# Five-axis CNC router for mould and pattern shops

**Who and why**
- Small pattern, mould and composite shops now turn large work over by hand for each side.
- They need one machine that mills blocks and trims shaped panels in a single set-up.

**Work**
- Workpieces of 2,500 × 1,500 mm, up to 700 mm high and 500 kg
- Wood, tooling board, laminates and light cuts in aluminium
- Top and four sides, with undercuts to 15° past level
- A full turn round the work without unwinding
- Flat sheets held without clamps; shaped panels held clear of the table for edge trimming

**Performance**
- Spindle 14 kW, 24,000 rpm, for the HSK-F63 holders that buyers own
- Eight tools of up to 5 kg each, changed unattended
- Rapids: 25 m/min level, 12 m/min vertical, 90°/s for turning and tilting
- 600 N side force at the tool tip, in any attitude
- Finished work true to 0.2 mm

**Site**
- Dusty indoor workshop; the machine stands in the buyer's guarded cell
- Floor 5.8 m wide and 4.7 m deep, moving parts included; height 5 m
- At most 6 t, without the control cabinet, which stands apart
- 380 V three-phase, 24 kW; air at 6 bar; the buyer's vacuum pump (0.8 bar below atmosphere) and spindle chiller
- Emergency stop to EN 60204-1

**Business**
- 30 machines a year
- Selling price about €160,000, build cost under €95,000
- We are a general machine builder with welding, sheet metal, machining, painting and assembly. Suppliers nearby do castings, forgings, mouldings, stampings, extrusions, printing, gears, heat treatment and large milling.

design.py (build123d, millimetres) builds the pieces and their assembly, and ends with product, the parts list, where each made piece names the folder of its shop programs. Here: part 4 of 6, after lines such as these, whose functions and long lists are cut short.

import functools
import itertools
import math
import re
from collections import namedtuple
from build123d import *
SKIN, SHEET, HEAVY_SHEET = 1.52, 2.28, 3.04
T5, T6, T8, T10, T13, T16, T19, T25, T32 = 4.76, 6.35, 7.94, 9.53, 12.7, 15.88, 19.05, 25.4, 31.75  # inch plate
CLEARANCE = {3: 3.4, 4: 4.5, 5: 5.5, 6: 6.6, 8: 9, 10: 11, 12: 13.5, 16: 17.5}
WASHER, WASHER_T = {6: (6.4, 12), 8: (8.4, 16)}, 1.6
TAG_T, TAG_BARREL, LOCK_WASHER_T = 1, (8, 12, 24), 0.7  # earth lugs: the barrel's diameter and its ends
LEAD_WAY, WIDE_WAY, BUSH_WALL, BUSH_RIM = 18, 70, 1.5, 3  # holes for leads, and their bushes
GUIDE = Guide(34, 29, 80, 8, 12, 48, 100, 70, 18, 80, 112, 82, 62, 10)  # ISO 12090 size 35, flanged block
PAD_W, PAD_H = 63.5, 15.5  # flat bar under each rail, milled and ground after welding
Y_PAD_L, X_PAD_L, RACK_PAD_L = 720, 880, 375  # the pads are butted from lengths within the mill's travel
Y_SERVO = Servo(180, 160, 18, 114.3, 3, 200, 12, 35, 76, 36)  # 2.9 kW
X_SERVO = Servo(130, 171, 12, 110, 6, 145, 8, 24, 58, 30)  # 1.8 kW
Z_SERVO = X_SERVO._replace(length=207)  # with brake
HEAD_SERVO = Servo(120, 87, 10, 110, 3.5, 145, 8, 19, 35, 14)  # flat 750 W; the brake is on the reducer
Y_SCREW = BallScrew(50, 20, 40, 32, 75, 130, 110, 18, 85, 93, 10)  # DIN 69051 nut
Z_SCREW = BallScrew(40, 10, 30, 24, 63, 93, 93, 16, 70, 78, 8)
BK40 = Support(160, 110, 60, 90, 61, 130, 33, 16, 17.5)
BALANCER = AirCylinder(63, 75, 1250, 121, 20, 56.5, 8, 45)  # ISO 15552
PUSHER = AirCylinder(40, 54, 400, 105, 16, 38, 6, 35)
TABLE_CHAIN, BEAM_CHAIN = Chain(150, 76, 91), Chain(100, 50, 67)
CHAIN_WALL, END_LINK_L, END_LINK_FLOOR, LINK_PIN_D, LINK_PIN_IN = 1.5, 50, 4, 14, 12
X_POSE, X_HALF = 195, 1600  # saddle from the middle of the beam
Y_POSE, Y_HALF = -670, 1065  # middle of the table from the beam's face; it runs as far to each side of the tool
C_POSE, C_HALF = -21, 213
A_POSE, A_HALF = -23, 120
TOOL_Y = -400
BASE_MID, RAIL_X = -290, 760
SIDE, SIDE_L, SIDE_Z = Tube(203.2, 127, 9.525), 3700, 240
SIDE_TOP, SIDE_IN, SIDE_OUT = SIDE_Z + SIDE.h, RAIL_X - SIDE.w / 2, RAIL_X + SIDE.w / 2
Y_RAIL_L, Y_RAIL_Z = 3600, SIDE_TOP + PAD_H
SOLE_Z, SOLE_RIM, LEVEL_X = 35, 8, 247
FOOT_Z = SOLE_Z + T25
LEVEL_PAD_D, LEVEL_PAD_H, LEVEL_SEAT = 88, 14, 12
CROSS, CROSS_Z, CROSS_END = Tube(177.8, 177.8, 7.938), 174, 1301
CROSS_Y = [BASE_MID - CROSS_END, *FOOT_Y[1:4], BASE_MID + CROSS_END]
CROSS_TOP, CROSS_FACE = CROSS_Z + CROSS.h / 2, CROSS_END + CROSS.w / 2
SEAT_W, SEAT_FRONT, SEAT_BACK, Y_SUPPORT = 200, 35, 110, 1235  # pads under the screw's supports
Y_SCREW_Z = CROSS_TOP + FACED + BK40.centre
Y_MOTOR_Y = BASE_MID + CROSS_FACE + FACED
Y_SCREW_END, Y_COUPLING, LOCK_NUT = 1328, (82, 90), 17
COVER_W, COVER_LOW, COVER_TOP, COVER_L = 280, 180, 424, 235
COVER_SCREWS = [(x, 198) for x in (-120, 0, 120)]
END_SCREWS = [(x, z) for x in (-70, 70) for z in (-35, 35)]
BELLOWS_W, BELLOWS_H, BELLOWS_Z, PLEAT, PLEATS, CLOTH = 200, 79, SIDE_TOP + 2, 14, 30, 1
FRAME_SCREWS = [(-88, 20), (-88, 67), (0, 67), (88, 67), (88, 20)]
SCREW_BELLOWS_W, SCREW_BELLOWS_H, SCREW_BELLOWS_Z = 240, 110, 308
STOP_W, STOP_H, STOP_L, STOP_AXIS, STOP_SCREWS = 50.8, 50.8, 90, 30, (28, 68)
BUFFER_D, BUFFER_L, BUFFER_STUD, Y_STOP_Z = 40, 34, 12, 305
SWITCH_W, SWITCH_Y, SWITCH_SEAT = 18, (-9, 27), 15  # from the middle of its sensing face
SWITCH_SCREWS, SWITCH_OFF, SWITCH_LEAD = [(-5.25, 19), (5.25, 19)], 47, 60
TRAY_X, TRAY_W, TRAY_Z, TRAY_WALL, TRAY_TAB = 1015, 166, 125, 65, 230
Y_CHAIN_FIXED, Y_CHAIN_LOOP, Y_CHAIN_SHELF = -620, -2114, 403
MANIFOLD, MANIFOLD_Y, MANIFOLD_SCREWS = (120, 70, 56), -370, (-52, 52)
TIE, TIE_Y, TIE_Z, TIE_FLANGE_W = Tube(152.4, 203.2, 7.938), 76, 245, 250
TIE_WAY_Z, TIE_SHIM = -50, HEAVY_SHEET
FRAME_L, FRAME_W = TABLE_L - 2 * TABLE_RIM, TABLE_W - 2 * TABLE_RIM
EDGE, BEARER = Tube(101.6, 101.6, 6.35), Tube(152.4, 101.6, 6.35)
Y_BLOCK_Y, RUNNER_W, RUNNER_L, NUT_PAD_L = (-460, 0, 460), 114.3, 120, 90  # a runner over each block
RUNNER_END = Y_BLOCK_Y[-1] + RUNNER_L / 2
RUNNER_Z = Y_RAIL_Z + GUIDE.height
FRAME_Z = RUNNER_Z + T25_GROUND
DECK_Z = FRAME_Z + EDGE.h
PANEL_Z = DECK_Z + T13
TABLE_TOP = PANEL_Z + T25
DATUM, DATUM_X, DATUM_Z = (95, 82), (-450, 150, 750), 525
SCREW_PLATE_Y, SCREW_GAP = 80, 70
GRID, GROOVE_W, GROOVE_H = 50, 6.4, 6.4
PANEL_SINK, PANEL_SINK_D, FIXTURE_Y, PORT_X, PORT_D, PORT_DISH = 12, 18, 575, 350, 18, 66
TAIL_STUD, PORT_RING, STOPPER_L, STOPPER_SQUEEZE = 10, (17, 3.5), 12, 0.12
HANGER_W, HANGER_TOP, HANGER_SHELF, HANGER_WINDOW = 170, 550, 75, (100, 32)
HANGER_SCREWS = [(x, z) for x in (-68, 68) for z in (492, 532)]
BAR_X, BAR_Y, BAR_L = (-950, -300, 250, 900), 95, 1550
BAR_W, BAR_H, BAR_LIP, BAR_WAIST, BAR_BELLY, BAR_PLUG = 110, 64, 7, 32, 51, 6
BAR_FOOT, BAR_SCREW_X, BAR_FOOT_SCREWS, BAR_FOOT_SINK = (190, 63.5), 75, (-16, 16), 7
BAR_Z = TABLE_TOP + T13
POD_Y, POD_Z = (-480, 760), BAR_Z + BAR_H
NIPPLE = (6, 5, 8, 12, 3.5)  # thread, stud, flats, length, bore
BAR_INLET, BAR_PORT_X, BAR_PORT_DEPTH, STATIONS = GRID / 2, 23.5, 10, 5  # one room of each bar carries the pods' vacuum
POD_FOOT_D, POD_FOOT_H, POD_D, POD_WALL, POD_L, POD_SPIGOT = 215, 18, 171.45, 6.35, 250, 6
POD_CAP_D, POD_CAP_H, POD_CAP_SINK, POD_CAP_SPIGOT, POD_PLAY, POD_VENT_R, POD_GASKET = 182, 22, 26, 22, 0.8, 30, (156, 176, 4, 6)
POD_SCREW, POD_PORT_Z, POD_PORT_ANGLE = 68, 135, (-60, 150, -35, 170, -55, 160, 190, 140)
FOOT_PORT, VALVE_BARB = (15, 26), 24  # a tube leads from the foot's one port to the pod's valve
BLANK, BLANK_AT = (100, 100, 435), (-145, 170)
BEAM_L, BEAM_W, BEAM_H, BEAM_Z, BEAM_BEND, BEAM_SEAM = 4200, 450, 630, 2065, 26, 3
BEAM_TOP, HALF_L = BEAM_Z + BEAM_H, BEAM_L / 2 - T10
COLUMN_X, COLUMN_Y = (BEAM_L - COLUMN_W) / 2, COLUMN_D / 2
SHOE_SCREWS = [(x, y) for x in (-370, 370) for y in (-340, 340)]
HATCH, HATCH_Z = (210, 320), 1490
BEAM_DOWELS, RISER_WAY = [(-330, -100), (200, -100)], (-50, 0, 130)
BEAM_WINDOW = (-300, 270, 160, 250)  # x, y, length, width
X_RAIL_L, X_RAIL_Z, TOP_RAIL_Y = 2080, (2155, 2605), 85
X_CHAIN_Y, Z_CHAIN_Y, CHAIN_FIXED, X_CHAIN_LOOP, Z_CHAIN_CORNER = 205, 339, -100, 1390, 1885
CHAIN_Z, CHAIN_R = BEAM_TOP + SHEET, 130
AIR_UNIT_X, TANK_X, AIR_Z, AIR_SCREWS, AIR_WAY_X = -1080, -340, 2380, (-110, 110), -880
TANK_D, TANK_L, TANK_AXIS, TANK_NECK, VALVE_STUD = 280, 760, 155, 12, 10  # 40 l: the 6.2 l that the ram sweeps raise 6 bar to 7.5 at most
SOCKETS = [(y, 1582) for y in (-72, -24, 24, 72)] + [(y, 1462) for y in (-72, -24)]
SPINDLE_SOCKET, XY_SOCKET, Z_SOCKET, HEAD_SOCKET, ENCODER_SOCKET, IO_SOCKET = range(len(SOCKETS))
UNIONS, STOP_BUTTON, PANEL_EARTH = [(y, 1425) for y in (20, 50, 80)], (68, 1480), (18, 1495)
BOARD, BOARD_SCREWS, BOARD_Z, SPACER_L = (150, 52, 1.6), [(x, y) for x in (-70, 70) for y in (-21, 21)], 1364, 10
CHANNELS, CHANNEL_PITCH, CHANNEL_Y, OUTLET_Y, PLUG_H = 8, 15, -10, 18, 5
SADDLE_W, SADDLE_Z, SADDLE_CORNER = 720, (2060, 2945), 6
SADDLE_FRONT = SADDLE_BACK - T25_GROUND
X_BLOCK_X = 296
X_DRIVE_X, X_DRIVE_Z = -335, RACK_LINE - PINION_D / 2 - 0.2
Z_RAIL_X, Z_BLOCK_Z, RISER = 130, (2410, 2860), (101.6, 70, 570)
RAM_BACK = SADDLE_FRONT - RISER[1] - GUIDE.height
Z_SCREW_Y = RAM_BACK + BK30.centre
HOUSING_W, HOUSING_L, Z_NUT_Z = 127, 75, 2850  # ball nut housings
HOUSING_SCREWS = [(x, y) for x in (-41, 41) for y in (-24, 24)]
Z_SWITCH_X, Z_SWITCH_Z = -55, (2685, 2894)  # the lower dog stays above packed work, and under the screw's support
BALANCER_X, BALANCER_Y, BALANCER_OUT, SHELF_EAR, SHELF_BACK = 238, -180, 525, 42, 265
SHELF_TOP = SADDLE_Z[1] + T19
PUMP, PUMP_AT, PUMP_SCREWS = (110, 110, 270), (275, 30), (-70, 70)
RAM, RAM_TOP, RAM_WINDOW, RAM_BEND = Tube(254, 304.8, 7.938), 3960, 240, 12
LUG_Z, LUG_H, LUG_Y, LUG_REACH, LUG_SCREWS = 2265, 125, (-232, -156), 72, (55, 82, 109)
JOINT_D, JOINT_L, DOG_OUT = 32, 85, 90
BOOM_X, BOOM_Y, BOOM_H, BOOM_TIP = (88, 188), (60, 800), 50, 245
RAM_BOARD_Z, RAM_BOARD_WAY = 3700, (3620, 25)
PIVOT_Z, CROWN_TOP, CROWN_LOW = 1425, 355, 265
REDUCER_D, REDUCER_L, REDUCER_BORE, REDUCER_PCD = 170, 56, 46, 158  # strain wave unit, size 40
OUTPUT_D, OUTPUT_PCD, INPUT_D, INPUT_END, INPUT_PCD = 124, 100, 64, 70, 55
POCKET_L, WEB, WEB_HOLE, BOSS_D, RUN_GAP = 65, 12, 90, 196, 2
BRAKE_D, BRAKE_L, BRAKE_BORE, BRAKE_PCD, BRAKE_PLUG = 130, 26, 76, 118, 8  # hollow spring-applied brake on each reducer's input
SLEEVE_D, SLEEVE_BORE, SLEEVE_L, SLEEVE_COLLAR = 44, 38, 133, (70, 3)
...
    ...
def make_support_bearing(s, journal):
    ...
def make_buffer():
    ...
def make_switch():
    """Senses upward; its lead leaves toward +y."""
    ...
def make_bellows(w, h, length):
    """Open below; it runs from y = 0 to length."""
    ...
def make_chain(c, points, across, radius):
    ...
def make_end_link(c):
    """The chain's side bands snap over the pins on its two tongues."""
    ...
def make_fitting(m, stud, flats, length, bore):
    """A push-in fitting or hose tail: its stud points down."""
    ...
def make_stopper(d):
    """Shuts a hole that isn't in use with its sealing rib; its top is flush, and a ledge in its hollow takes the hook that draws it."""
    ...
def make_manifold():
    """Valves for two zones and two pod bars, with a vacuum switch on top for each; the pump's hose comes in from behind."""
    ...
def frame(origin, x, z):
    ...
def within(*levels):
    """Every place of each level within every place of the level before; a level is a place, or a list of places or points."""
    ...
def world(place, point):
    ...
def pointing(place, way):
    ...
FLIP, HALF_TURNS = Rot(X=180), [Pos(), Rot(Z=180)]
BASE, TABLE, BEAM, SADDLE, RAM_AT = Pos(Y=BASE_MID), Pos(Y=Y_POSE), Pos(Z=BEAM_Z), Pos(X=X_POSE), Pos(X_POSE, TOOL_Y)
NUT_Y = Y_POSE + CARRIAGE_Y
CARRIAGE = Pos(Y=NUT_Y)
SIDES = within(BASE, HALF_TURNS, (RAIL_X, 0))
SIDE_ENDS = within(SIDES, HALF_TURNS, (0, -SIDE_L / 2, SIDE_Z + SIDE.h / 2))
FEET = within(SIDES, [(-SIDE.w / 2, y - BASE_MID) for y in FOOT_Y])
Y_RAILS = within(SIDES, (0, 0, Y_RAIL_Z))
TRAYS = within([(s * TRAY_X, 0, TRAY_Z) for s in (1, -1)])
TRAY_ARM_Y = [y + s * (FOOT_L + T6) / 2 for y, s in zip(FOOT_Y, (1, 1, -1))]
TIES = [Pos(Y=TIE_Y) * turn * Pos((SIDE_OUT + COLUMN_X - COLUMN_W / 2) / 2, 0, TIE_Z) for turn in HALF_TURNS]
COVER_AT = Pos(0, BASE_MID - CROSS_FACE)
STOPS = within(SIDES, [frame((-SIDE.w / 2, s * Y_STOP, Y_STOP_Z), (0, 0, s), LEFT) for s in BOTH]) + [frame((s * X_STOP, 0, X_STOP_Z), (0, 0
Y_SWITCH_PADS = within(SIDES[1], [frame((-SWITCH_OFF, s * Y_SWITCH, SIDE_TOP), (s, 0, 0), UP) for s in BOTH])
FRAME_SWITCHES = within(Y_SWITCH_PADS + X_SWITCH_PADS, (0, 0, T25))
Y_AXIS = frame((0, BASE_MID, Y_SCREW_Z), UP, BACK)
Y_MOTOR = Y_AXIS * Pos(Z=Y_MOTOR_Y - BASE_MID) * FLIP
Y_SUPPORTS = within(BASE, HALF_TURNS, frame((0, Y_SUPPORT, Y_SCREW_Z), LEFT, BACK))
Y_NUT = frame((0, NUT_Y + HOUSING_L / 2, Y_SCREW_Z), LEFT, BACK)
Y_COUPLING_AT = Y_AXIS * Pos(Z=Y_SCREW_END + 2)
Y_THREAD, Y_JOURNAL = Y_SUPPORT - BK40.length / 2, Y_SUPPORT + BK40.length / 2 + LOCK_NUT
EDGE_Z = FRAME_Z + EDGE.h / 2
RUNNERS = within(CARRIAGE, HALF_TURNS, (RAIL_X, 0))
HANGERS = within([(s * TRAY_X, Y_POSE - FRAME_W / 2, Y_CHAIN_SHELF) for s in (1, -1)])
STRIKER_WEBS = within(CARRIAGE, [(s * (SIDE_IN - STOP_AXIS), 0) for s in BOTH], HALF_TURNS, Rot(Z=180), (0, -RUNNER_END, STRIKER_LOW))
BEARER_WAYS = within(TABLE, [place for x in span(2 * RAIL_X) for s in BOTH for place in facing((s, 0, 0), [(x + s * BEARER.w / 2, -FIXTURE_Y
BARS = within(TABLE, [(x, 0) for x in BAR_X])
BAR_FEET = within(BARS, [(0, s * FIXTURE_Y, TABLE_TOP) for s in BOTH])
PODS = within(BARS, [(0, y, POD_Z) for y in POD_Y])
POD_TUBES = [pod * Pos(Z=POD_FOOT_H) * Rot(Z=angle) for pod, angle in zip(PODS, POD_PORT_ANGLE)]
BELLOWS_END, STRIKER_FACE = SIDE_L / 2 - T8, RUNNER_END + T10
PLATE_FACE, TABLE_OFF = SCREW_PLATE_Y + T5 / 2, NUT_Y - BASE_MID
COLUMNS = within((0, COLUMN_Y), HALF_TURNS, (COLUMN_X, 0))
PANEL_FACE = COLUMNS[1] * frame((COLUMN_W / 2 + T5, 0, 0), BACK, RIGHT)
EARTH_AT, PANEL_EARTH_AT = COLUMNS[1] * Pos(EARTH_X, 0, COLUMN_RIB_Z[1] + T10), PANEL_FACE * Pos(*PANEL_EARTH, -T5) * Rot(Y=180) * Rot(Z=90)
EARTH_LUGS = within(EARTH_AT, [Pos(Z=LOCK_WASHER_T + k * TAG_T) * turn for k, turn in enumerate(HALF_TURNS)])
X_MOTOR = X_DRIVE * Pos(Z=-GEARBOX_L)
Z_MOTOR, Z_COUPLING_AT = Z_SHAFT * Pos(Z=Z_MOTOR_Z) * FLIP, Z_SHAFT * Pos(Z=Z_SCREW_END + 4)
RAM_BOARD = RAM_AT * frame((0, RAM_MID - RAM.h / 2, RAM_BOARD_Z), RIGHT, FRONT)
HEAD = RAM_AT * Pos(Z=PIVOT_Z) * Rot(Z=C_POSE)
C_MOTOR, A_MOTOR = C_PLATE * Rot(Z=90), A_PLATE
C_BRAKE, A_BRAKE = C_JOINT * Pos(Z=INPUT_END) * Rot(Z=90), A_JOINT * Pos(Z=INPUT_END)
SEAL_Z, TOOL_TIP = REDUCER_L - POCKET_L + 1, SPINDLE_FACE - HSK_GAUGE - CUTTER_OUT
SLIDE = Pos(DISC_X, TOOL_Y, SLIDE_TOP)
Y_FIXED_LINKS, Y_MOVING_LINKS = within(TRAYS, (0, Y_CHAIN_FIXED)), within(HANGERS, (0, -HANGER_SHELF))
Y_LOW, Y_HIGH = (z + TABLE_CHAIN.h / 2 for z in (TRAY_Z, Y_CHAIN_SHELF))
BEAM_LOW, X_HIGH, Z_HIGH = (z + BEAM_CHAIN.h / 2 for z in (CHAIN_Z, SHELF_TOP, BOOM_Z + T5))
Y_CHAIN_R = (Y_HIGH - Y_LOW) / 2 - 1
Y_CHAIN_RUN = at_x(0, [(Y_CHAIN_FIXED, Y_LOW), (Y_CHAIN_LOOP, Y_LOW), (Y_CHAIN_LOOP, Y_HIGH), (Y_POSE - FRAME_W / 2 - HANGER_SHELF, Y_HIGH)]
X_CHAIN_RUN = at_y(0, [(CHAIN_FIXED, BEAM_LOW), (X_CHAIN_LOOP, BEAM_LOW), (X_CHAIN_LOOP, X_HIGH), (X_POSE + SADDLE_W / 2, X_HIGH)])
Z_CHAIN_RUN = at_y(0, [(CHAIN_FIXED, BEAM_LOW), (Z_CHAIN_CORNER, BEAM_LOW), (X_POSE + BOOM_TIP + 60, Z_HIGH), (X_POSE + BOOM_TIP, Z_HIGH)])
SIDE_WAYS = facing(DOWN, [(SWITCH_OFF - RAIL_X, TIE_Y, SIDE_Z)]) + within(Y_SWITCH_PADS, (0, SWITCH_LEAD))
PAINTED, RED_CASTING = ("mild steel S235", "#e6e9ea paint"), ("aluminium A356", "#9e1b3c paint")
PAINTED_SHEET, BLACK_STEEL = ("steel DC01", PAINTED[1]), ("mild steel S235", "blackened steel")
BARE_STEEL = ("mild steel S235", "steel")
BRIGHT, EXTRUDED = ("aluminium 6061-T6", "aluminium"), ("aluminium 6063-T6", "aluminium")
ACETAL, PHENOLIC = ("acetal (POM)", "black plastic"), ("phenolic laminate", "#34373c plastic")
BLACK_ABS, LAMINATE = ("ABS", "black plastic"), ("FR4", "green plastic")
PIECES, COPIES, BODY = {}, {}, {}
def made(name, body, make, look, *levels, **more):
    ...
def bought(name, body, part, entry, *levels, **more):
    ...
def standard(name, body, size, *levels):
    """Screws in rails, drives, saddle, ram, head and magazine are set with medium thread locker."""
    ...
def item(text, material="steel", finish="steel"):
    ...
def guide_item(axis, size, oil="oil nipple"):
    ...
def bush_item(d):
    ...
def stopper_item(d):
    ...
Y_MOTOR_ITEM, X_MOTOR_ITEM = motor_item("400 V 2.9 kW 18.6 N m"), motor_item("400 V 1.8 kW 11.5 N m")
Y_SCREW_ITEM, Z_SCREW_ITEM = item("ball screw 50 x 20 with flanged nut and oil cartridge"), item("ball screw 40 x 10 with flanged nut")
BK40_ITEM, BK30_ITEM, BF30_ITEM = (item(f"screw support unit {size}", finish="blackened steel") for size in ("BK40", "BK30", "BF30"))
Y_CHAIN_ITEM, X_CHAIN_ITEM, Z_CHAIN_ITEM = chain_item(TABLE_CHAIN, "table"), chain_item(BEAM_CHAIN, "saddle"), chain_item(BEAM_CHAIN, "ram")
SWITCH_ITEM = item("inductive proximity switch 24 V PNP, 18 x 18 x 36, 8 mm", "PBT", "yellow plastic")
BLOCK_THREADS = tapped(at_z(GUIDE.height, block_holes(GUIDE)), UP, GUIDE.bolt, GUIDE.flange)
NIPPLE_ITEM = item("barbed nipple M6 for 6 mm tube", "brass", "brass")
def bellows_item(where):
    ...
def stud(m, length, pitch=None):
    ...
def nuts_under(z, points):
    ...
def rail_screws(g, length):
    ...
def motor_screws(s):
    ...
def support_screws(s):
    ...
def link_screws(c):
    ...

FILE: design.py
def beam_pins(points, z):
    return [(s * (COLUMN_X + x), COLUMN_Y + y, z) for s in (1, -1) for x, y in points]


def turned_screws(screws):
    return [place for way, point in screws for place in facing(way, [point])]


SWITCH_SEATS, STOP_SEATS = at_z(SWITCH_SEAT, SWITCH_SCREWS), [(0, y, STOP_H) for y in STOP_SCREWS]
VALVE_SCREWS = [(x, MANIFOLD_Y) for x in MANIFOLD_SCREWS]
FIXED_LINK_HOLES = shifted(end_link_holes(TABLE_CHAIN), 0, Y_CHAIN_FIXED)
HANGER_LINK_HOLES = shifted(end_link_holes(TABLE_CHAIN), 0, -HANGER_SHELF)
BOARD_SEATS = at_z(SPACER_L + BOARD[2], BOARD_SCREWS)
ROD_SHOULDER = SHELF_TOP - LUG_Z - T10 - JOINT_L


# ---------------------------------------------------------------- joins and steps
def each(name, half=None):
    """The names of a piece's copies; half 0 is the right-hand lot, 1 the left."""
    names = [f"{name}-{k + 1}" for k in range(len(COPIES[name]))]
    return names if half is None else names[half * len(names) // 2:(half + 1) * len(names) // 2]


def shape_of(copy):
    name, number = copy.rsplit("-", 1)
    return COPIES[name][int(number) - 1]


@functools.cache
def box_of(copy):
    return shape_of(copy).bounding_box(optimal=False)


def joined(how, name, *others):
    """Joins each copy to those copies of the others that it meets."""
    meet = lambda a, b: all(min(p, q) - max(r, s) > -0.2 for p, q, r, s in zip(a.max, b.max, a.min, b.min))
    return [[a, b, how] for a in each(name) for other in others for b in each(other) if meet(box_of(a), box_of(b))]


def put(name, way=UP, travel=100, half=None):
    """Steps for a piece's copies, each of which comes from its own way."""
    lots = {}
    for copy in each(name, half):
        lots.setdefault(tuple(pointing(shape_of(copy).location, way)), []).append(copy)
    return [{"put": lot, "from": list(towards), "travel": travel} for towards, lot in lots.items()]


def bring(names, way, travel):
    return [{"put": list(names), "from": list(way), "travel": travel}]


def singly(names, way, travel):
    return [step for name in names for step in bring([name], way, travel)]


def lengths(*names):
    """Pads that butt against each other go on one by one."""
    return [step for name in names for copy in each(name) for step in bring([copy], pointing(shape_of(copy).location, UP), 50)]


def fasten(*names, half=None, more=10):
    return [step for name in names for step in put(name, UP, round(make_standard(PIECES[name]["bought"]).bounding_box().size.Z) + more, half)]


def unit(names, way, travel, half=None):
    """The parts of a bought unit go in together; the way is that of the first part."""
    parts = [copy for name in names for copy in each(name, half)]
    return bring(parts, pointing(shape_of(parts[0]).location, way), travel)


def group(name, *steps):
    return [{"group": name, "steps": [step for lot in steps for step in lot]}]


def first(*copies):
    return [{"put": list(copies)}]


def laid(name, how):
    return [{"put": each(name), "in_place": how}]


def column_steps(name, half, cap):
    return group(name, first(*each("Column shoe", half)), put("Column outer", half=half), put("Column front", FRONT, 600, half), put("Column rib", BACK, 400, half),
                 put("Column inner", LEFT, 300, half), put("Column back", BACK, 600, half), put(cap), put("Column tie pad", LEFT, 100, half),
                 fasten("Column lock nut", half=half), fasten("Column levelling screw", half=half)) + bring([f"@{name}"], UP, 100)


def tie_steps(name, half):
    return group(name, first(*each("Tie", half)), put("Tie flange", LEFT, 50, half)) + bring([f"@{name}"], UP, 300) + bring(each("Tie shim", half), UP, 250)


def bar_steps(k):
    part = lambda name, count: each(name)[k * count:(k + 1) * count]
    plugs = part("Bar plug", 4)
    return group(f"bar {k + 1}", first(*part("Pod bar", 1)), bring(plugs[:2], FRONT, 20), bring(plugs[2:], BACK, 20), bring(part("Bar nipple", 1), DOWN, 20),
                 bring(part("Port stopper", STATIONS - 2), UP, 20), bring(part("Bar foot", 2), DOWN, 30), bring(part("Bar screw", 4), DOWN, 40)) + bring([f"@bar {k + 1}"], UP, 100)


def pod_foot_steps(k):
    return group(f"pod {k + 1}", first(each("Pod foot")[k]), bring([each("Foot gasket")[k]], DOWN, 20), bring([each("Foot nipple")[k]], UP, 20)) + bring([f"@pod {k + 1}"], UP, 100)


def output_steps(j):
    """A reducer goes onto its output flange, over sleeve and seal."""
    reducer = [f"{j} {part}" for part in ("roller ring", "flexspline", "circular spline", "wave generator")]
    return first(f"{j} flange-1") + put(f"{j} sleeve", travel=20) + put(f"{j} grip", travel=SLEEVE_L) + put(f"{j} seal", travel=150) + unit(reducer, UP, 150) + fasten(f"{j} output screw")


def input_steps(j):
    return unit([f"{j} brake", f"{j} brake disc"], UP, 100) + fasten(f"{j} brake screw") + put(f"{j} input pulley") + fasten(f"{j} pulley screw")


def head_motor_steps(j):
    return group(f"{j} drive", first(f"{j} motor plate-1"), unit([f"{j} motor", f"{j} rotor"], DOWN, 50), fasten(f"{j} motor screw"), put(f"{j} motor pulley", travel=30), fasten(f"{j} set screw"))


def hinge(name, on, moves, place, way=UP, **more):
    return {"name": name, "type": "hinge", "on": on, "moves": moves, "at": world(place, (0, 0, 0)), "axis": pointing(place, way), **more}


def slide(name, on, moves, at, axis, low, high):
    return {"name": name, "type": "slide", "on": on, "moves": moves, "at": list(at), "axis": list(axis), "range": [low, high]}


def tool_at(c, a, above, seconds):
    x, y, z = (RAM_AT * Pos(Z=PIVOT_Z) * Rot(Z=c) * Rot(X=a) * Pos(Z=TOOL_TIP)).position
    move = {"X": BLANK_AT[0] - x, "Y": y - Y_POSE - BLANK_AT[1], "Z": TABLE_TOP + BLANK[2] + above - z, "C": c - C_POSE, "A": a - A_POSE}
    return {"move": {joint: round(value) for joint, value in move.items()}, "seconds": seconds}


def stop(joint, at, moving, fixed):
    return {"joint": joint, "at": at, "between": [moving, fixed]}


def geared(follows, drive, ratio, *between):
    return {"follows": follows, "drive": drive, "ratio": ratio, "between": list(between), "unit": True}


def drive(joint, case, rotor, rated, peak, speed, brake=False):
    return {"joint": joint, "by": [f"{case}-1", f"{rotor}-1"], "rated": rated, "peak": peak, "speed": speed, "brake": brake}


Y_RANGE, X_RANGE = (-Y_HALF - TABLE_OFF, Y_HALF - TABLE_OFF), (-X_HALF - X_POSE, X_HALF - X_POSE)


# ---------------------------------------------------------------- leads and hoses
POWER, SIGNAL, AIR, WATER = "black rubber", "#4b4f55 rubber", "#2a62c9 plastic", "#cfd6dc plastic"
EARTH, OIL = "#9db82c plastic", "#e3dcc0 plastic"

DUCT_Z, DUCT_Y, RISER_X = 2300, BEAM_WINDOW[1], COLUMN_X + RISER_WAY[0]  # the way through columns and beam
BOOM_MID, SHELF_WAY, HOOD_WAY, CROWN_WAY = X_POSE + sum(BOOM_X) / 2, (X_POSE + 160, -45), 241, 296
HOOD_LOOP = [(0, CROWN_WAY), (0, 225), (-88, 100), (-88, 0), (0, 0)]  # slack between belt guard and hood


def beside(path, across, lane):
    """The corners of a lead that keeps its lane in a bundle."""
    points, side = [Vector(point) for point in path], Vector(across)
    ways = [(b - a).normalized() for a, b in zip(points, points[1:])]
    off = side * lane[0] + ways[0].cross(side) * lane[1]
    shifted_path = [points[0] + off]
    for point, a, b in zip(points[1:], ways, ways[1:]):
        normal = a.cross(b).normalized()
        after, level = off.rotate(Axis((0, 0, 0), normal), a.get_angle(b)), normal * off.dot(normal)
        shifted_path.append(point + level + (off + after - level * 2) / (1 + a.dot(b)))
        off = after
    return [*shifted_path, points[-1] + off]


def on(body, path, radius=0, place=Pos()):
    return [(body, (place * Pos(*point)).position, radius) for point in path]


def lead(d, finish, *stretches, bend=3.6):
    """Straight from corner to corner, and round each corner at bend diameters or more."""
    nodes = [node for stretch in stretches for node in stretch]
    ways = [(b[1] - a[1]).normalized() for a, b in zip(nodes, nodes[1:])]
    marks = [(*nodes[0][:2], ways[0])]
    for (body, corner, radius), a, b in zip(nodes[1:], ways, ways[1:]):
        cut = max(radius, bend * d) * math.tan(math.radians(a.get_angle(b)) / 2)
        if cut < d / 2:
            marks.append((body, corner, (a + b).normalized()))
        else:
            marks += [(body, corner - a * cut, a), (body, corner + b * cut, b)]
    marks.append((*nodes[-1][:2], ways[-1]))
    kept = [mark for mark, before in zip(marks, [None, *marks]) if not before or (mark[1] - before[1]).dot(mark[2]) > 1]
    return {"d": d, "finish": finish, "through": [[body, [round(v, 1) for v in point], [round(v, 3) for v in way]] for body, point, way in kept]}


def plug(body, motor, servo, k, out):
    """The last two corners before a motor's power plug (0) or encoder plug (1)."""
    return on(body, [(0, servo.frame / 2 + servo.plug + y, plug_z(servo)[k]) for y in (out, 0)], place=motor)


def through_chain(body, run, y, lane):
    """From the beam's duct, up through its window and along one of its chains."""
    x = BEAM_WINDOW[0]
    path = beside([(x - 150, y, DUCT_Z), (x, y, DUCT_Z), (x, y, BEAM_LOW), *[(u, y, z) for u, _, z in run[1:]]], BACK, lane)
    return on("frame", path[:3]) + on("frame", path[3:4], CHAIN_R - 10) + on(body, path[4:-1], CHAIN_R - 10)


def oil_lines():
    """From the pump's outlets to the six X blocks, the four Z blocks and the Z nut."""
    outlets, face, high = iter(row(88, 8)), PUMP_AT[0] - PUMP[0] / 2, SHELF_TOP + 60
    drop, under, nipple = BALANCER_X - BALANCER.side / 2 - 5, SADDLE_Z[1] - 25, GUIDE.height - 9
    behind, ahead, block_end = -PAD_H - nipple, RAM_BACK + nipple, X_BLOCK_X - GUIDE.length / 2

    def line(x, first_leg, *rest):
        y = PUMP_AT[1] + next(outlets)
        return lead(4, OIL, on("saddle", [(face, y, high), (x, y, high), *[(x, y, z) for z in first_leg], *rest], place=SADDLE))

    inside, nut_y, nut_z = Z_RAIL_X - GUIDE.block_w / 2 - 6, Z_SCREW_Y + Z_SCREW.flats / 2, Z_NUT_Z + Z_SCREW.flange_t / 2
    lower, upper = (z + GUIDE.length / 2 for z in Z_BLOCK_Z)
    x_ends = [(behind, X_RAIL_Z[0]), (behind, X_RAIL_Z[1]), (TOP_RAIL_Y, BEAM_TOP + PAD_H + nipple)]
    return [
        *[line(s * Z_RAIL_X, (), (s * Z_RAIL_X, ahead, high), (s * Z_RAIL_X, ahead, upper)) for s in BOTH],
        *[line(s * inside, (), (s * inside, ahead, high), (s * inside, ahead, lower + 110), (s * Z_RAIL_X, ahead, lower + 50), (s * Z_RAIL_X, ahead, lower)) for s in BOTH],
        line(0, (), (0, nut_y + 22, high), (0, nut_y + 22, nut_z), (0, nut_y, nut_z)),
        *[line(drop, [under - 6 * k], *[(x, behind, under - 6 * k) for x in (drop, -drop - 6 * k)] * (s < 0), (s * (drop + 6 * k), behind, under - 70), (s * (drop + 6 * k), y, z), (s * block_end, y, z))
          for k, (y, z) in enumerate(x_ends) for s in BOTH],
    ]


def harness():
    lanes = iter(sorted(itertools.product(row(96, 16), repeat=2), key=lambda lane: math.hypot(*lane)))
    pins = [iter(places) for places in ([(0, 15), (0, -25)], [(0, 20), (0, -20)], [(0, 0)], [(0, z) for z in row(75, 25)], *[[(y, z) for z in row(75, 15) for y in span(14)]] * 2)]
    pads = iter(row(CHANNELS * CHANNEL_PITCH, CHANNEL_PITCH))
    panel = lambda y, z, deep: on("frame", [(y, z, -deep), (y, z, -deep - 70)], place=PANEL_FACE)
    socket = lambda k: panel(*shifted([next(pins[k])], *SOCKETS[k])[0], 16)
    union = lambda k: panel(*UNIONS[k], 8)
    plug_top, switch_high = SPACER_L + BOARD[2] + PLUG_H, T25 + SWITCH_W / 2
    board = lambda: panel(next(pads), BOARD_Z + CHANNEL_Y, T5 + plug_top)
    riser = [(-RISER_X, COLUMN_Y, 1560), (-RISER_X, COLUMN_Y, DUCT_Z), (-1400, COLUMN_Y, DUCT_Z), (-1000, DUCT_Y, DUCT_Z), (-640, DUCT_Y, DUCT_Z)]
    duct = lambda corners=5: on("frame", beside(riser, BACK, next(lanes))[:corners])
    across = lambda lane: on("frame", beside([(1400, DUCT_Y, DUCT_Z), (RISER_X, COLUMN_Y, DUCT_Z), (RISER_X, COLUMN_Y, HATCH_Z), (BEAM_L / 2 + 40, COLUMN_Y, HATCH_Z)], UP, lane))
    tie = lambda y, z: on("frame", [(-COLUMN_X + 3 * y, COLUMN_Y + 3 * z, 1340), (-COLUMN_X + 3 * y, TIE_Y + y + 40, 880), *[(x, TIE_Y + y, TIE_Z + TIE_WAY_Z + z) for x in (-COLUMN_X + 3 * y, -SIDE_OUT + 40)]])
    conduit = lambda y: on("frame", [(BEAM_L / 2 - 60, COLUMN_Y + y, HATCH_Z)])
    air_port = lambda y, z: on("frame", [(AIR_UNIT_X + 90, BEAM_W + y, AIR_Z + z), (AIR_WAY_X + y - 35, BEAM_W + y, AIR_Z + z), (AIR_WAY_X + y - 35, DUCT_Y + 60, AIR_Z + z)])

    def to_ram(lane, corners=None):
        path = beside([(X_POSE + BOOM_TIP + 60, Z_CHAIN_Y, Z_HIGH), (BOOM_MID, Z_CHAIN_Y, Z_HIGH), (BOOM_MID, TOOL_Y, Z_HIGH), (X_POSE, TOOL_Y, Z_HIGH), (X_POSE, TOOL_Y, RAM_TOP - 150)], BACK, lane)
        return through_chain("ram", Z_CHAIN_RUN, Z_CHAIN_Y, lane) + on("ram", path[1:corners])

    def to_saddle(lane, corners=None):
        x, y = SHELF_WAY
        path = beside([(X_POSE + SADDLE_W / 2, X_CHAIN_Y, X_HIGH), (x, X_CHAIN_Y, X_HIGH), (x, y, X_HIGH), (x - 100, y, X_HIGH)], BACK, lane)
        return through_chain("saddle", X_CHAIN_RUN, X_CHAIN_Y, lane) + on("saddle", path[1:corners])

    def to_head(k, whole=True):
        """Robot leads for 180 degrees of twist a metre, the power as loose cores in a sleeve: A twists 0.9 m between the two grips, C 2 m in the ram."""
        top, lane = RAM_Z - PIVOT_Z, HEAD_LANES[k]
        path = beside([(0, 0, top + 500), (0, 0, CROWN_WAY), *at_x(HOOD_WAY, HOOD_LOOP), (SPINDLE_D / 2 - DOCK_DEEP + 3, 0, 0)], BACK, lane)
        upper = on("ram", path[:1], place=HEAD) + on("arm", [path[0] - Vector(0, 0, 430), path[1]], place=HEAD)
        return upper + (on("arm", path[2:-1], place=HEAD) + on("cradle", [path[-1] + Vector(A_OUTPUT - GRIP_L, 0, 0), path[-1]], place=HEAD) if whole else [])

    def brake_lead(body, motor, way, brake):
        """The brake's pair leaves the motor's lead at its plug."""
        start, height = (way[0][0] / 7, HEAD_SERVO.frame / 2 + HEAD_SERVO.plug / 2), REDUCER_L + WEB + BRAKE_L / 2 - INPUT_END
        beside_motor = on(body, at_z(plug_z(HEAD_SERVO)[0], [start, *way]), place=motor)
        return lead(4, SIGNAL, beside_motor, on(body, [(0, BRAKE_D / 2 + BRAKE_PLUG + y, height) for y in (22, 0)], place=brake))

    def to_x_motor(k, y, low):
        tail = plug("saddle", X_MOTOR, X_SERVO, k, low)
        x, z = X_POSE - Z_RAIL_X - RISER[0] / 2 - 11, tail[0][1].Z
        return on("saddle", [(x, y + 95, X_HIGH), (x, y, X_HIGH + 20), (x, y, z), (X_POSE + X_DRIVE_X, y, z)]) + tail

    def to_z_motor(k, out):
        tail = plug("ram", Z_MOTOR, Z_SERVO, k, out)
        x, y, _ = tail[0][1]
        return on("ram", [(x, TOOL_Y + 70 - out, Z_HIGH + 9), (x, y, Z_HIGH + 9)]) + tail

    def to_c_motor(k, out):
        tail = plug("ram", C_MOTOR, HEAD_SERVO, k, out)
        return on("ram", [tail[0][1] + Vector(0, 0, 400)]) + tail

    def to_y_motor(k, x, z):
        tail = plug("frame", Y_MOTOR, Y_SERVO, k, 70)
        lying, y = CROSS_TOP + 8, tail[0][1].Y
        return on("frame", [(x, TIE_Y + z, TIE_Z + TIE_WAY_Z + z), (x, CROSS_Y[3] - 110, lying), (x, y, lying)]) + tail

    def to_y_switch(s):
        x, y, z = SWITCH_OFF - RAIL_X, BASE_MID + s * (Y_SWITCH + SWITCH_LEAD), SIDE_Z + 25
        low, high = TIE_Z + TIE_WAY_Z + 20, SIDE_TOP + switch_high
        return tie(4 * s, 20) + on("frame", [(x, TIE_Y + 4 * s, low), (x, TIE_Y + 4 * s, z), (x, y, z), (x, y, high), (x, BASE_MID + s * (Y_SWITCH + SWITCH_Y[1]), high)])

    def to_x_switch(s):
        x = s * (X_SWITCH + SWITCH_LEAD)
        return on("frame", [(x, COLUMN_Y, X_SWITCH_Z), (x, -switch_high, X_SWITCH_Z), (s * (X_SWITCH + SWITCH_Y[1]), -switch_high, X_SWITCH_Z)])

    def to_vacuum_valve(s):
        x, y, z = s * (TRAY_X - 30), TIE_Y - TIE_FLANGE_W / 2 - 20, TIE_Z + TIE_WAY_Z - 22
        return tie(6 * s, -22) + on("frame", [(-RAIL_X + 10 * s, TIE_Y + 6 * s, z), (-RAIL_X + 10 * s, y, z), (x, y, z), (x, MANIFOLD_Y + MANIFOLD[1] / 2, z)])

    def vacuum_hose(s, k):
        x, (port_x, port_y) = s * (TRAY_X + 22 * k), DECK_PORTS[-1]
        start, y = MANIFOLD_Y - MANIFOLD[1] / 2 - 20, Y_POSE + k * port_y
        return lead(25, POWER, on("frame", [(x, start, TRAY_Z + MANIFOLD[2] / 2), (x, Y_CHAIN_FIXED, Y_LOW)]), on("frame", [(x, Y_CHAIN_LOOP, Y_LOW)], Y_CHAIN_R - 1),
                    on("table", [(x, Y_CHAIN_LOOP, Y_HIGH)], Y_CHAIN_R - 1), on("table", [(x, y - 250, Y_HIGH), (s * port_x, y, Y_HIGH), (s * port_x, y, DECK_Z - 20)]))

    def bar_tube(s, k, bar_x):
        """Beside the hoses through a table chain, then up through a fixture hole into a pod bar."""
        x, inlet, y, front = s * (TRAY_X + 41 * k), bar_x + BAR_INLET, Y_POSE - FIXTURE_Y, Y_POSE - FRAME_W / 2
        start, z = MANIFOLD_Y - MANIFOLD[1] / 2, TRAY_Z + MANIFOLD[2] - 7
        under = [(x, front + 30, Y_HIGH), (inlet, y, Y_HIGH)] if k > 0 else [(x, y, Y_HIGH), (x, y, EDGE_Z), (inlet, y, EDGE_Z)]
        return lead(6, AIR, on("frame", [(x - 4 * s * k, start, z), (x - 4 * s * k, start - 50, z), (x, Y_CHAIN_FIXED + END_LINK_L, Y_LOW)]), on("frame", [(x, Y_CHAIN_LOOP, Y_LOW)], Y_CHAIN_R - 1),
                    on("table", [(x, Y_CHAIN_LOOP, Y_HIGH)], Y_CHAIN_R - 1), on("table", [*under, (inlet, y, BAR_Z - 12)]))

    def pod_tube(pod, tube):
        valve = [(POD_VENT_R, 0, POD_PORT_Z - 45), (POD_VENT_R, 0, POD_PORT_Z), (POD_D / 2 - VALVE_BARB, 0, POD_PORT_Z)]
        return lead(6, AIR, on("table", [(*FOOT_PORT, POD_FOOT_H + POD_SPIGOT + NIPPLE[3] + z) for z in (0, 25)], place=pod), on("table", valve, place=tube))

    def from_lug(lug, out, up):
        d, _, far = TAG_BARREL
        return on("frame", [(0, far, d / 2), (0, far + out, d / 2), (0, far + out, up)], place=lug)

    def to_pump(side):
        y, z = PUMP_AT[1] + side, SHELF_TOP + 200
        return on("saddle", [(SHELF_WAY[0], y, X_HIGH), (SHELF_WAY[0], y, z), (X_POSE + PUMP_AT[0] - PUMP[0] / 2 + 4, y, z)])

    def to_pusher(x, z):
        side, face = CARRIER_X + CARRIER.w / 2 + 25 + z, PUSHER_Y + PUSHER.side / 2
        slope = [(BEAM_L / 2 + 130, COLUMN_Y + 35 + z, HATCH_Z - 20), (side, COLUMN_Y + 35 + z, CARRIER_Z + CARRIER.h + 10)]
        return on("frame", [*slope, (side, COLUMN_Y + 35 + z, PUSHER_Z), (x, face + 120, PUSHER_Z), (x, face, PUSHER_Z)])

    def to_ram_board(x, out, end):
        """Out through the ram's front wall, and up in front of its board."""
        way = RAM_BOARD_WAY[0] - RAM_BOARD_Z
        return on("ram", [(x, way, -100), (x, way, plug_top + out), (x, end, plug_top + out)], place=RAM_BOARD)

    fan_out, fan_y = 16, -48
    tails = [on("ram", [(-5, fan_y, plug_top + fan_out), (x, fan_y + 20, plug_top + fan_out), (x, CHANNEL_Y, plug_top + fan_out), (x, CHANNEL_Y, plug_top)], place=RAM_BOARD)
             for x in row(CHANNELS * CHANNEL_PITCH, CHANNEL_PITCH)]
    switch_x, switch_y, hose_y = X_POSE + Z_SWITCH_X, SADDLE_FRONT - SWITCH_W / 2, CARRIER_Y[0] - 25
    loop_x, loop_top, loop_low = CARRIER_X + 190, CARRIER_Z + 230, SLIDE_TOP + 25
    return [
        lead(14, POWER, socket(SPINDLE_SOCKET), duct(), to_ram((-30, 9)), to_head(0), bend=3.1),  # spindle
        lead(8, POWER, socket(HEAD_SOCKET), duct(), across((12, 0))[:-1], conduit(4)), lead(6, SIGNAL, socket(ENCODER_SOCKET), duct(), across((2, 0))[:-1], conduit(-5)),
        lead(20, POWER, conduit(0), on("frame", [(BEAM_L / 2 + 40, COLUMN_Y, HATCH_Z)] + [(BEAM_L / 2 + T13 + GUSSET_WAY[0], y, CARRIER_Z + GUSSET_WAY[1]) for y in (COLUMN_Y, -60)]),
             on("frame", [(CARRIER_X, hose_y, loop_top), (loop_x, hose_y, loop_top)], 90), on("slide", [(loop_x, hose_y, loop_low)], 120),
             on("slide", [(DISC_X, hose_y, loop_low), (DISC_X, TOOL_Y - 32, loop_low)])),  # conduit with the leads of the disc's motor and encoder
        lead(6, SIGNAL, on("slide", [(0, -48, loop_low - SLIDE_TOP), (-85, -60, loop_low - SLIDE_TOP), (-85, -25, 197), (-20, 0, 197)], 40, SLIDE)),
        lead(12, POWER, socket(Z_SOCKET), duct(), to_ram((20, 9), 3), to_z_motor(0, 60)), lead(6, SIGNAL, socket(ENCODER_SOCKET), duct(), to_ram((33, 9), 3), to_z_motor(1, 35)),
        lead(12, POWER, socket(XY_SOCKET), duct(), to_saddle((-28, 0)), to_x_motor(0, -125, 60)), lead(6, SIGNAL, socket(ENCODER_SOCKET), duct(), to_saddle((-16, 0)), to_x_motor(1, -145, 45)),
        lead(14, POWER, socket(XY_SOCKET), tie(-12, -4), to_y_motor(0, -300, -4)), lead(6, SIGNAL, socket(ENCODER_SOCKET), tie(12, 4), to_y_motor(1, -330, 4)),
        lead(8, POWER, socket(HEAD_SOCKET), duct(), to_ram((-6, -9)), to_c_motor(0, 32)), lead(6, SIGNAL, socket(ENCODER_SOCKET), duct(), to_ram((6, -9)), to_c_motor(1, 23)),
        lead(8, POWER, socket(HEAD_SOCKET), duct(), to_ram((-30, -9)), to_head(1, False), plug("arm", A_MOTOR, HEAD_SERVO, 0, 30)),
        lead(6, SIGNAL, socket(ENCODER_SOCKET), duct(), to_ram((-18, -9)), to_head(7, False), plug("arm", A_MOTOR, HEAD_SERVO, 1, 24)),
        brake_lead("arm", A_MOTOR, [(75, 67), (75, -82)], A_BRAKE), brake_lead("ram", C_MOTOR, [(75, 67), (C_CENTRES, 95)], C_BRAKE),
        *[lead(8, WATER, union(k), duct(), to_ram((u, 9)), to_head(lane)) for k, u, lane in ((0, -15, 2), (1, -4, 6))],
        lead(7, SIGNAL, socket(IO_SOCKET), duct(), to_ram((18, -9)), to_ram_board(5, 27, OUTLET_Y), on("ram", [(5, OUTLET_Y, plug_top)], place=RAM_BOARD)),
        lead(5, SIGNAL, to_ram_board(-5, fan_out, fan_y)[::-1], to_head(4)), *[lead(2, SIGNAL, tail) for tail in tails],  # spindle sensors
        lead(5, SIGNAL, board(), duct(), to_saddle((-8, 0)), on("saddle", [(switch_x, SHELF_WAY[1], X_HIGH), (switch_x, switch_y, X_HIGH), (switch_x, switch_y, Z_SWITCH_Z[1] + SWITCH_Y[1])])),
        lead(5, SIGNAL, board(), duct(), to_saddle((-1, 0)), on("saddle", [*[(switch_x - 16.5, y, z) for y, z in ((SHELF_WAY[1], X_HIGH), (switch_y, X_HIGH), (switch_y, Z_SWITCH_Z[0] + 88))],
                                                                         *[(switch_x, switch_y, Z_SWITCH_Z[0] + z) for z in (42, SWITCH_Y[1])]])),
        lead(5, SIGNAL, socket(IO_SOCKET), duct(), to_saddle((6, 0), 2), to_pump(0)), lead(5, SIGNAL, board(), duct(), to_saddle((6, 9), 2), to_pump(12)),
        *[lead(5, SIGNAL, board(), to_y_switch(s)) for s in BOTH],
        lead(5, SIGNAL, board(), duct(2), to_x_switch(-1)), lead(5, SIGNAL, board(), duct(), on("frame", [(1400, DUCT_Y, DUCT_Z + 40)]), to_x_switch(1)),
        *[lead(7, SIGNAL, socket(IO_SOCKET), to_vacuum_valve(s)) for s in BOTH],
        lead(7, SIGNAL, socket(IO_SOCKET), panel(0, BOARD_Z + OUTLET_Y, T5 + plug_top)[::-1]), lead(6, SIGNAL, socket(IO_SOCKET), panel(*STOP_BUTTON, 42)[::-1]),
        lead(8, AIR, union(2), duct(4), air_port(50, -14)[::-1]), lead(6, SIGNAL, socket(IO_SOCKET), duct(4), air_port(25, -18)[::-1]), lead(5, SIGNAL, board(), duct(4), air_port(38, -22)[::-1]),
        lead(8, AIR, on("frame", [(AIR_UNIT_X + 90, BEAM_W + 52, AIR_Z + 22), (AIR_WAY_X + 70, BEAM_W + 52, AIR_Z + 22), *[(TANK_X - TANK_L / 2 - x, BEAM_W + TANK_AXIS, AIR_Z + 20) for x in (40, 0)]])),
        *[lead(8, AIR, on("frame", [(TANK_X - TANK_L / 2, BEAM_W + TANK_AXIS, AIR_Z + z), (AIR_WAY_X + 24, BEAM_W + TANK_AXIS, AIR_Z + z), (AIR_WAY_X + 24, DUCT_Y + 60, AIR_Z + z)]), to_saddle((u, 0), corners),
               on("saddle", [(X_POSE + s * BALANCER_X, y, X_HIGH) for y in (SHELF_WAY[1] - 25, BALANCER_Y + BALANCER.side / 2)])) for s, u, z, corners in ((-1, 16, -5, None), (1, 28, 5, 3))],
        lead(6, AIR, air_port(38, 0), to_ram((6, 9)), to_head(5)), lead(6, AIR, air_port(48, 4), to_ram((30, -9)), to_head(3)),  # tool release; nose purge
        lead(5, SIGNAL, socket(IO_SOCKET), duct(), across((-18, 15)), to_pusher(PUSHER_X + PUSHER.stroke + PUSHER.dead - 30, 15)),  # the pusher's reed switches
        *[lead(6, AIR, air_port(25, z + 10), across((-18, z)), to_pusher(PUSHER_X + x, z)) for x, z in ((21, -5), (PUSHER.stroke + PUSHER.dead - 21, 5))],
        *[vacuum_hose(s, k) for s in BOTH for k in BOTH],
        *[bar_tube(s, k, x) for (s, k), x in zip(((-1, 1), (-1, -1), (1, -1), (1, 1)), BAR_X)], *map(pod_tube, PODS, POD_TUBES), *oil_lines(),
        lead(7, EARTH, socket(SPINDLE_SOCKET), from_lug(EARTH_LUGS[1], 40, 70)[::-1]), lead(4, EARTH, from_lug(PANEL_EARTH_AT * Pos(Z=LOCK_WASHER_T), 20, 60), from_lug(EARTH_LUGS[0], 25, 60)[::-1]),
    ]


if __name__ == "__main__":
    assembly = Compound(children=[
        *made("Side beam", "frame", make_side_beam, PAINTED, SIDES, (0, 0, SIDE_Z + SIDE.h / 2)),  # Side beam
        *made("Side cap", "frame", make_side_cap, PAINTED, SIDE_ENDS),  # Side cap
        *made("Y rail pad", "frame", make_y_rail_pad, PAINTED, SIDES, [(0, y, SIDE_TOP) for y in row(Y_RAIL_L, Y_PAD_L)]),  # Y rail pad
        *made("Foot", "frame", make_foot, PAINTED, FEET, (0, 0, FOOT_Z)),  # Foot
        *made("Sole", "frame", make_sole, PAINTED, FEET, (0, 0, SOLE_Z), threads=tapped([(LEVEL_X, 0, T25)], UP, 24, T25)),  # Sole
        *made("Front member", "frame", make_front_member, PAINTED, (0, CROSS_Y[0], CROSS_Z)),  # Front member
        *made("Cross member", "frame", make_cross_member, PAINTED, [(0, y, CROSS_Z) for y in CROSS_Y[1:]]),  # Cross member
        *made("Support pad", "frame", make_support_pad, PAINTED, BASE, HALF_TURNS, (0, Y_SUPPORT, CROSS_TOP)),  # Support pad
        *made("Bellows track", "frame", make_bellows_track, PAINTED_SHEET, BASE, HALF_TURNS, (0, 0, CROSS_TOP)),  # Bellows track
        *made("Y motor plate", "frame", make_y_motor_plate, PAINTED, frame((0, Y_MOTOR_Y, Y_SCREW_Z), LEFT, BACK)),  # Y motor plate
        *made("Tray arm", "frame", make_tray_arm, PAINTED, [Pos(Y=y) * turn for turn in HALF_TURNS for y in TRAY_ARM_Y], (TRAY_X + TRAY_W / 2, 0, TRAY_Z - HEAVY_SHEET)),  # Tray arm
        *made("Right tray", "frame", make_right_tray, PAINTED_SHEET, TRAYS[0]),  # Right tray
        *made("Left tray", "frame", make_left_tray, PAINTED_SHEET, TRAYS[1]),  # Left tray
        *made("Base tie pad", "frame", make_tie_pad, PAINTED, TIES, (-TIE_L / 2 - TIE_SHIM - 1.5 * T19, 0)),  # Base tie pad
        *made("Base switch pad", "frame", make_switch_pad, PAINTED, Y_SWITCH_PADS),  # Base switch pad
        *bought("Base bush", "frame", make_bush(LEAD_WAY, SIDE.wall), bush_item(LEAD_WAY), SIDE_WAYS),  # Base bush
        *made("Levelling pad", "frame", make_levelling_pad, BLACK_STEEL, within(FEET, (LEVEL_X, 0)) + within(COLUMNS, SHOE_SCREWS)),  # Levelling pad
        *standard("Base levelling screw", "frame", "ISO4017 M24x100", FEET, (LEVEL_X, 0, LEVEL_SEAT + 100)),  # Base levelling screw
        *standard("Base lock nut", "frame", "ISO4032 M24", FEET, (LEVEL_X, 0, FOOT_Z)),  # Base lock nut
        *bought("Y rail", "frame", make_rail(GUIDE, Y_RAIL_L), item(f"linear guide rail size 35 x {Y_RAIL_L}"), Y_RAILS),  # Y rail
        *standard("Y rail screw", "frame", "ISO4762 M8x30", Y_RAILS, rail_screws(GUIDE, Y_RAIL_L)),  # Y rail screw
        *made("Stop block", "frame", make_stop_block, PAINTED, STOPS),  # Stop block
        *standard("Stop screw", "frame", "ISO4762 M8x60", STOPS, STOP_SEATS),  # Stop screw
        *bought("Buffer", "frame", make_buffer(), item("polyurethane buffer 40 x 34, M8", "TPU", "black rubber"), STOPS, facing(FRONT, [(0, 0, STOP_AXIS)]), threads=stud(8, BUFFER_STUD)),  # Buffer
        *bought("Limit switch", "frame", make_switch(), SWITCH_ITEM, FRAME_SWITCHES, grams=60),  # Limit switch
        *standard("Limit switch screw", "frame", "ISO4762 M3x20", FRAME_SWITCHES, SWITCH_SEATS),  # Limit switch screw
        *made("End plate", "frame", make_end_plate, PAINTED_SHEET, SIDE_ENDS),  # End plate
        *standard("End plate screw", "frame", "ISO7380 M6x12", SIDE_ENDS, facing(FRONT, at_y(-HEAVY_SHEET, END_SCREWS))),  # End plate screw
        *made("Bellows frame", "frame", make_bellows_frame, BLACK_STEEL, SIDE_ENDS, (0, 0, BELLOWS_Z - SIDE_Z - SIDE.h / 2)),  # Bellows frame
        *standard("Bellows frame screw", "frame", "ISO7380 M5x10", SIDE_ENDS, (0, 0, BELLOWS_Z - SIDE_Z - SIDE.h / 2), facing(FRONT, at_y(-HEAVY_SHEET, FRAME_SCREWS))),  # Bellows frame screw
        *made("Screw cover", "frame", make_screw_cover, PAINTED, COVER_AT, (0, 0, COVER_LOW)),  # Screw cover
        *standard("Screw cover screw", "frame", "ISO7380 M6x12", COVER_AT, facing(FRONT, at_y(-T5, COVER_SCREWS))),  # Screw cover screw
        *bought("Vacuum valve", "frame", make_manifold(), item("vacuum valve block, 24 V, four valves, each with a throttle and a vacuum switch behind it", "aluminium", "aluminium"), TRAYS, (0, MANIFOLD_Y), grams=1100),  # Vacuum valve
        *standard("Vacuum valve screw", "frame", "ISO4762 M5x20", TRAYS, at_z(8, VALVE_SCREWS)),  # Vacuum valve screw
        *standard("Tray nut", "frame", "ISO7040 M5", TRAYS, nuts_under(-HEAVY_SHEET, VALVE_SCREWS + FIXED_LINK_HOLES)),  # Tray nut

        *bought("Y ball screw", "Y screw", make_ball_screw(Y_SCREW, -Y_JOURNAL, -Y_THREAD, Y_THREAD, Y_JOURNAL, Y_SCREW_END), Y_SCREW_ITEM, Y_AXIS),  # Y ball screw
        *bought("Y ball nut", "table", make_ball_nut(Y_SCREW), Y_SCREW_ITEM, Y_NUT),  # Y ball nut
        *made("Y nut housing", "table", make_y_nut_housing, BLACK_STEEL, Y_NUT),  # Y nut housing
        *standard("Y nut screw", "table", "ISO4762 M10x35", Y_NUT, at_z(Y_SCREW.flange_t, nut_holes(Y_SCREW))),  # Y nut screw
        *bought("Y support", "frame", make_support(BK40, Y_SCREW.journal), BK40_ITEM, Y_SUPPORTS),  # Y support
        *bought("Y support bearing", "Y screw", make_support_bearing(BK40, Y_SCREW.journal), BK40_ITEM, Y_SUPPORTS),  # Y support bearing
        *standard("Y support screw", "frame", "ISO4762 M16x90", Y_SUPPORTS, support_screws(BK40)),  # Y support screw
        *bought("Y coupling", "Y screw", make_coupling(Y_COUPLING, Y_SCREW.end, Y_SERVO.shaft), item("bellows coupling 82 x 90, 32/35 keyed", "aluminium", "aluminium"), Y_COUPLING_AT, threads=clamp_threads(Y_COUPLING)),  # Y coupling
        *standard("Y clamp screw", "Y screw", "ISO4762 M6x20", Y_COUPLING_AT, facing(BACK, clamp_seats(Y_COUPLING))),  # Y clamp screw
        *bought("Y motor", "frame", make_servo(Y_SERVO), Y_MOTOR_ITEM, Y_MOTOR, grams=9000),  # Y motor
        *bought("Y rotor", "Y screw", make_servo_rotor(Y_SERVO), Y_MOTOR_ITEM, Y_MOTOR, material="steel", finish="steel", grams=4500),  # Y rotor
        *standard("Y motor screw", "frame", "ISO4762 M12x35", Y_MOTOR, motor_screws(Y_SERVO)),  # Y motor screw

        *bought("Y block", "table", make_guide_block(GUIDE, GUIDE.bolt), guide_item("Y", 35, "oil cartridge"), RUNNERS, [(0, y, Y_RAIL_Z) for y in Y_BLOCK_Y], threads=BLOCK_THREADS),  # Y block
        *made("Table front", "table", make_table_front, PAINTED, TABLE, (0, (EDGE.w - FRAME_W) / 2, EDGE_Z)),  # Table front
        *made("Table back", "table", make_table_back, PAINTED, TABLE, Rot(Z=180), (0, (EDGE.w - FRAME_W) / 2, EDGE_Z)),  # Table back
        *made("Table side", "table", make_table_side, PAINTED, TABLE, [Rot(Z=90), Rot(Z=-90)], (0, (EDGE.w - FRAME_L) / 2, EDGE_Z)),  # Table side
        *made("Rail bearer", "table", make_rail_bearer, PAINTED, TABLE, [(s * RAIL_X, 0, EDGE_Z) for s in (1, -1)]),  # Rail bearer
        *made("Nut bearer", "table", make_nut_bearer, PAINTED, TABLE, (0, 0, EDGE_Z)),  # Nut bearer
        *made("Runner", "table", make_runner, PAINTED, RUNNERS, [(0, y, RUNNER_Z) for y in Y_BLOCK_Y]),  # Runner
        *made("Nut pad", "table", make_nut_pad, PAINTED, CARRIAGE, (0, 0, RUNNER_Z)),  # Nut pad
        *made("Striker", "table", make_striker, PAINTED, RUNNERS, [(0, y, FRAME_Z) for y in span(2 * RUNNER_END + T10)]),  # Striker
        *made("Striker web", "table", make_striker_web, PAINTED, STRIKER_WEBS),  # Striker web
        *made("Datum pad", "table", make_datum_pad, BARE_STEEL, TABLE, [(x, -FRAME_W / 2, DATUM_Z) for x in DATUM_X]),  # Datum pad
        *bought("Bearer bush", "table", make_bush(LEAD_WAY, BEARER.wall), bush_item(LEAD_WAY), BEARER_WAYS),  # Bearer bush
        *made("Bellows plate", "table", make_bellows_plate, PAINTED, CARRIAGE, [(0, s * SCREW_PLATE_Y, FRAME_Z) for s in BOTH]),  # Bellows plate
        *made("Deck", "table", make_deck, PAINTED, TABLE, (0, 0, DECK_Z)),  # Deck
        *standard("Y block screw", "table", "ISO4762 M10x40", RUNNERS, at_z(FRAME_Z, RUNNER_SCREWS)),  # Y block screw
        *standard("Y housing screw", "table", "ISO4762 M10x45", CARRIAGE, at_z(FRAME_Z, HOUSING_SCREWS)),  # Y housing screw
        *bought("Hose tail", "table", make_fitting(24, TAIL_STUD, 27, 40, PORT_D), item("hose tail M24 x 1.5 for 25 mm hose", "brass", "brass"), TABLE, facing(DOWN, at_z(DECK_Z, DECK_PORTS)), threads=stud(24, TAIL_STUD, 1.5)),  # Hose tail
        *bought("Port ring", "table", make_o_ring(*PORT_RING), {"bought": "ORING {}x{}".format(*PORT_RING), "finish": "black rubber"}, TABLE, at_z((DECK_Z + TAIL_STUD + PANEL_Z) / 2, DECK_PORTS)),  # Port ring
        *made("Table panel", "table", make_table_panel, PHENOLIC, TABLE, PANEL_AT, (0, 0, PANEL_Z)),  # Table panel
        *bought("Zone stopper", "table", make_stopper(PORT_D), stopper_item(PORT_D), TABLE, at_z(TABLE_TOP - GROOVE_H, SPARE_PORTS)),  # Zone stopper
        *bought("Fixture stopper", "table", make_stopper(CLEARANCE[8]), stopper_item(CLEARANCE[8]), TABLE, at_z(TABLE_TOP, [hole for hole in FIXTURE_HOLES if hole not in BAR_HOLES])),  # Fixture stopper
        *standard("Panel washer", "table", "ISO7089 M8", TABLE, at_z(TABLE_TOP - PANEL_SINK, DECK_SCREWS)),  # Panel washer
        *standard("Panel screw", "table", "ISO4762 M8x25", TABLE, at_z(TABLE_TOP - PANEL_SINK + WASHER_T, DECK_SCREWS)),  # Panel screw
        *made("Chain hanger", "table", make_chain_hanger, PAINTED, HANGERS),  # Chain hanger
        *standard("Hanger screw", "table", "ISO4762 M6x12", HANGERS, facing(FRONT, at_y(-T5, shifted(HANGER_SCREWS, 0, -Y_CHAIN_SHELF)))),  # Hanger screw
        *bought("Front rail bellows", "table", make_bellows(BELLOWS_W, BELLOWS_H, BELLOWS_END + TABLE_OFF - STRIKER_FACE), bellows_item("rail, front"), [(s * RAIL_X, BASE_MID - BELLOWS_END, BELLOWS_Z) for s in (1, -1)]),  # Front rail bellows
        *bought("Rear rail bellows", "table", make_bellows(BELLOWS_W, BELLOWS_H, BELLOWS_END - TABLE_OFF - STRIKER_FACE), bellows_item("rail, rear"), [(s * RAIL_X, NUT_Y + STRIKER_FACE, BELLOWS_Z) for s in (1, -1)]),  # Rear rail bellows
        *bought("Front screw bellows", "table", make_bellows(SCREW_BELLOWS_W, SCREW_BELLOWS_H, CROSS_FACE + TABLE_OFF - PLATE_FACE), bellows_item("screw, front"), COVER_AT, (0, 0, SCREW_BELLOWS_Z)),  # Front screw bellows
        *bought("Rear screw bellows", "table", make_bellows(SCREW_BELLOWS_W, SCREW_BELLOWS_H, CROSS_FACE - TABLE_OFF - PLATE_FACE), bellows_item("screw, rear"), CARRIAGE, (0, PLATE_FACE, SCREW_BELLOWS_Z)),  # Rear screw bellows
        *bought("Y chain", "table", make_chain(TABLE_CHAIN, Y_CHAIN_RUN, RIGHT, Y_CHAIN_R), Y_CHAIN_ITEM, [(s * TRAY_X, 0) for s in (1, -1)], flexible=True, grams=7000),  # Y chain
        *bought("Y fixed link", "frame", make_end_link(TABLE_CHAIN), Y_CHAIN_ITEM, Y_FIXED_LINKS),  # Y fixed link
        *bought("Y moving link", "table", make_end_link(TABLE_CHAIN), Y_CHAIN_ITEM, Y_MOVING_LINKS),  # Y moving link
        *standard("Y fixed link screw", "frame", "ISO4762 M5x16", Y_FIXED_LINKS, link_screws(TABLE_CHAIN)),  # Y fixed link screw
        *standard("Y moving link screw", "table", "ISO4762 M5x16", Y_MOVING_LINKS, link_screws(TABLE_CHAIN)),  # Y moving link screw
        *standard("Hanger nut", "table", "ISO7040 M5", HANGERS, nuts_under(-T5, HANGER_LINK_HOLES)),  # Hanger nut

        *made("Pod bar", "table", make_pod_bar, EXTRUDED, BARS, (0, BAR_Y, BAR_Z)),  # Pod bar
        *bought("Bar nipple", "table", make_fitting(*NIPPLE), NIPPLE_ITEM, BARS, facing(DOWN, [(BAR_INLET, -FIXTURE_Y, BAR_Z)]), threads=stud(*NIPPLE[:2])),  # Bar nipple
        *standard("Port stopper", "table", "ISO4026 M6x8", BARS, [(BAR_PORT_X, y, POD_Z) for y in STATION_Y[1:-1]]),  # Port stopper
        *made("Bar plug", "table", make_bar_plug, BLACK_ABS, BARS, (0, BAR_Y, BAR_Z + BAR_H / 2), HALF_TURNS, [frame((0, (BAR_PLUG - BAR_L) / 2, 0), x, FRONT) for x in (RIGHT, LEFT)]),  # Bar plug
        *made("Bar foot", "table", make_bar_foot, BRIGHT, BAR_FEET),  # Bar foot
        *standard("Bar screw", "table", "ISO4762 M6x20", BAR_FEET, facing(DOWN, [(0, y, BAR_FOOT_SINK) for y in BAR_FOOT_SCREWS])),  # Bar screw
        *standard("Bar foot screw", "table", "ISO4762 M8x50", BAR_FEET, [(s * BAR_SCREW_X, 0, T13) for s in BOTH]),  # Bar foot screw
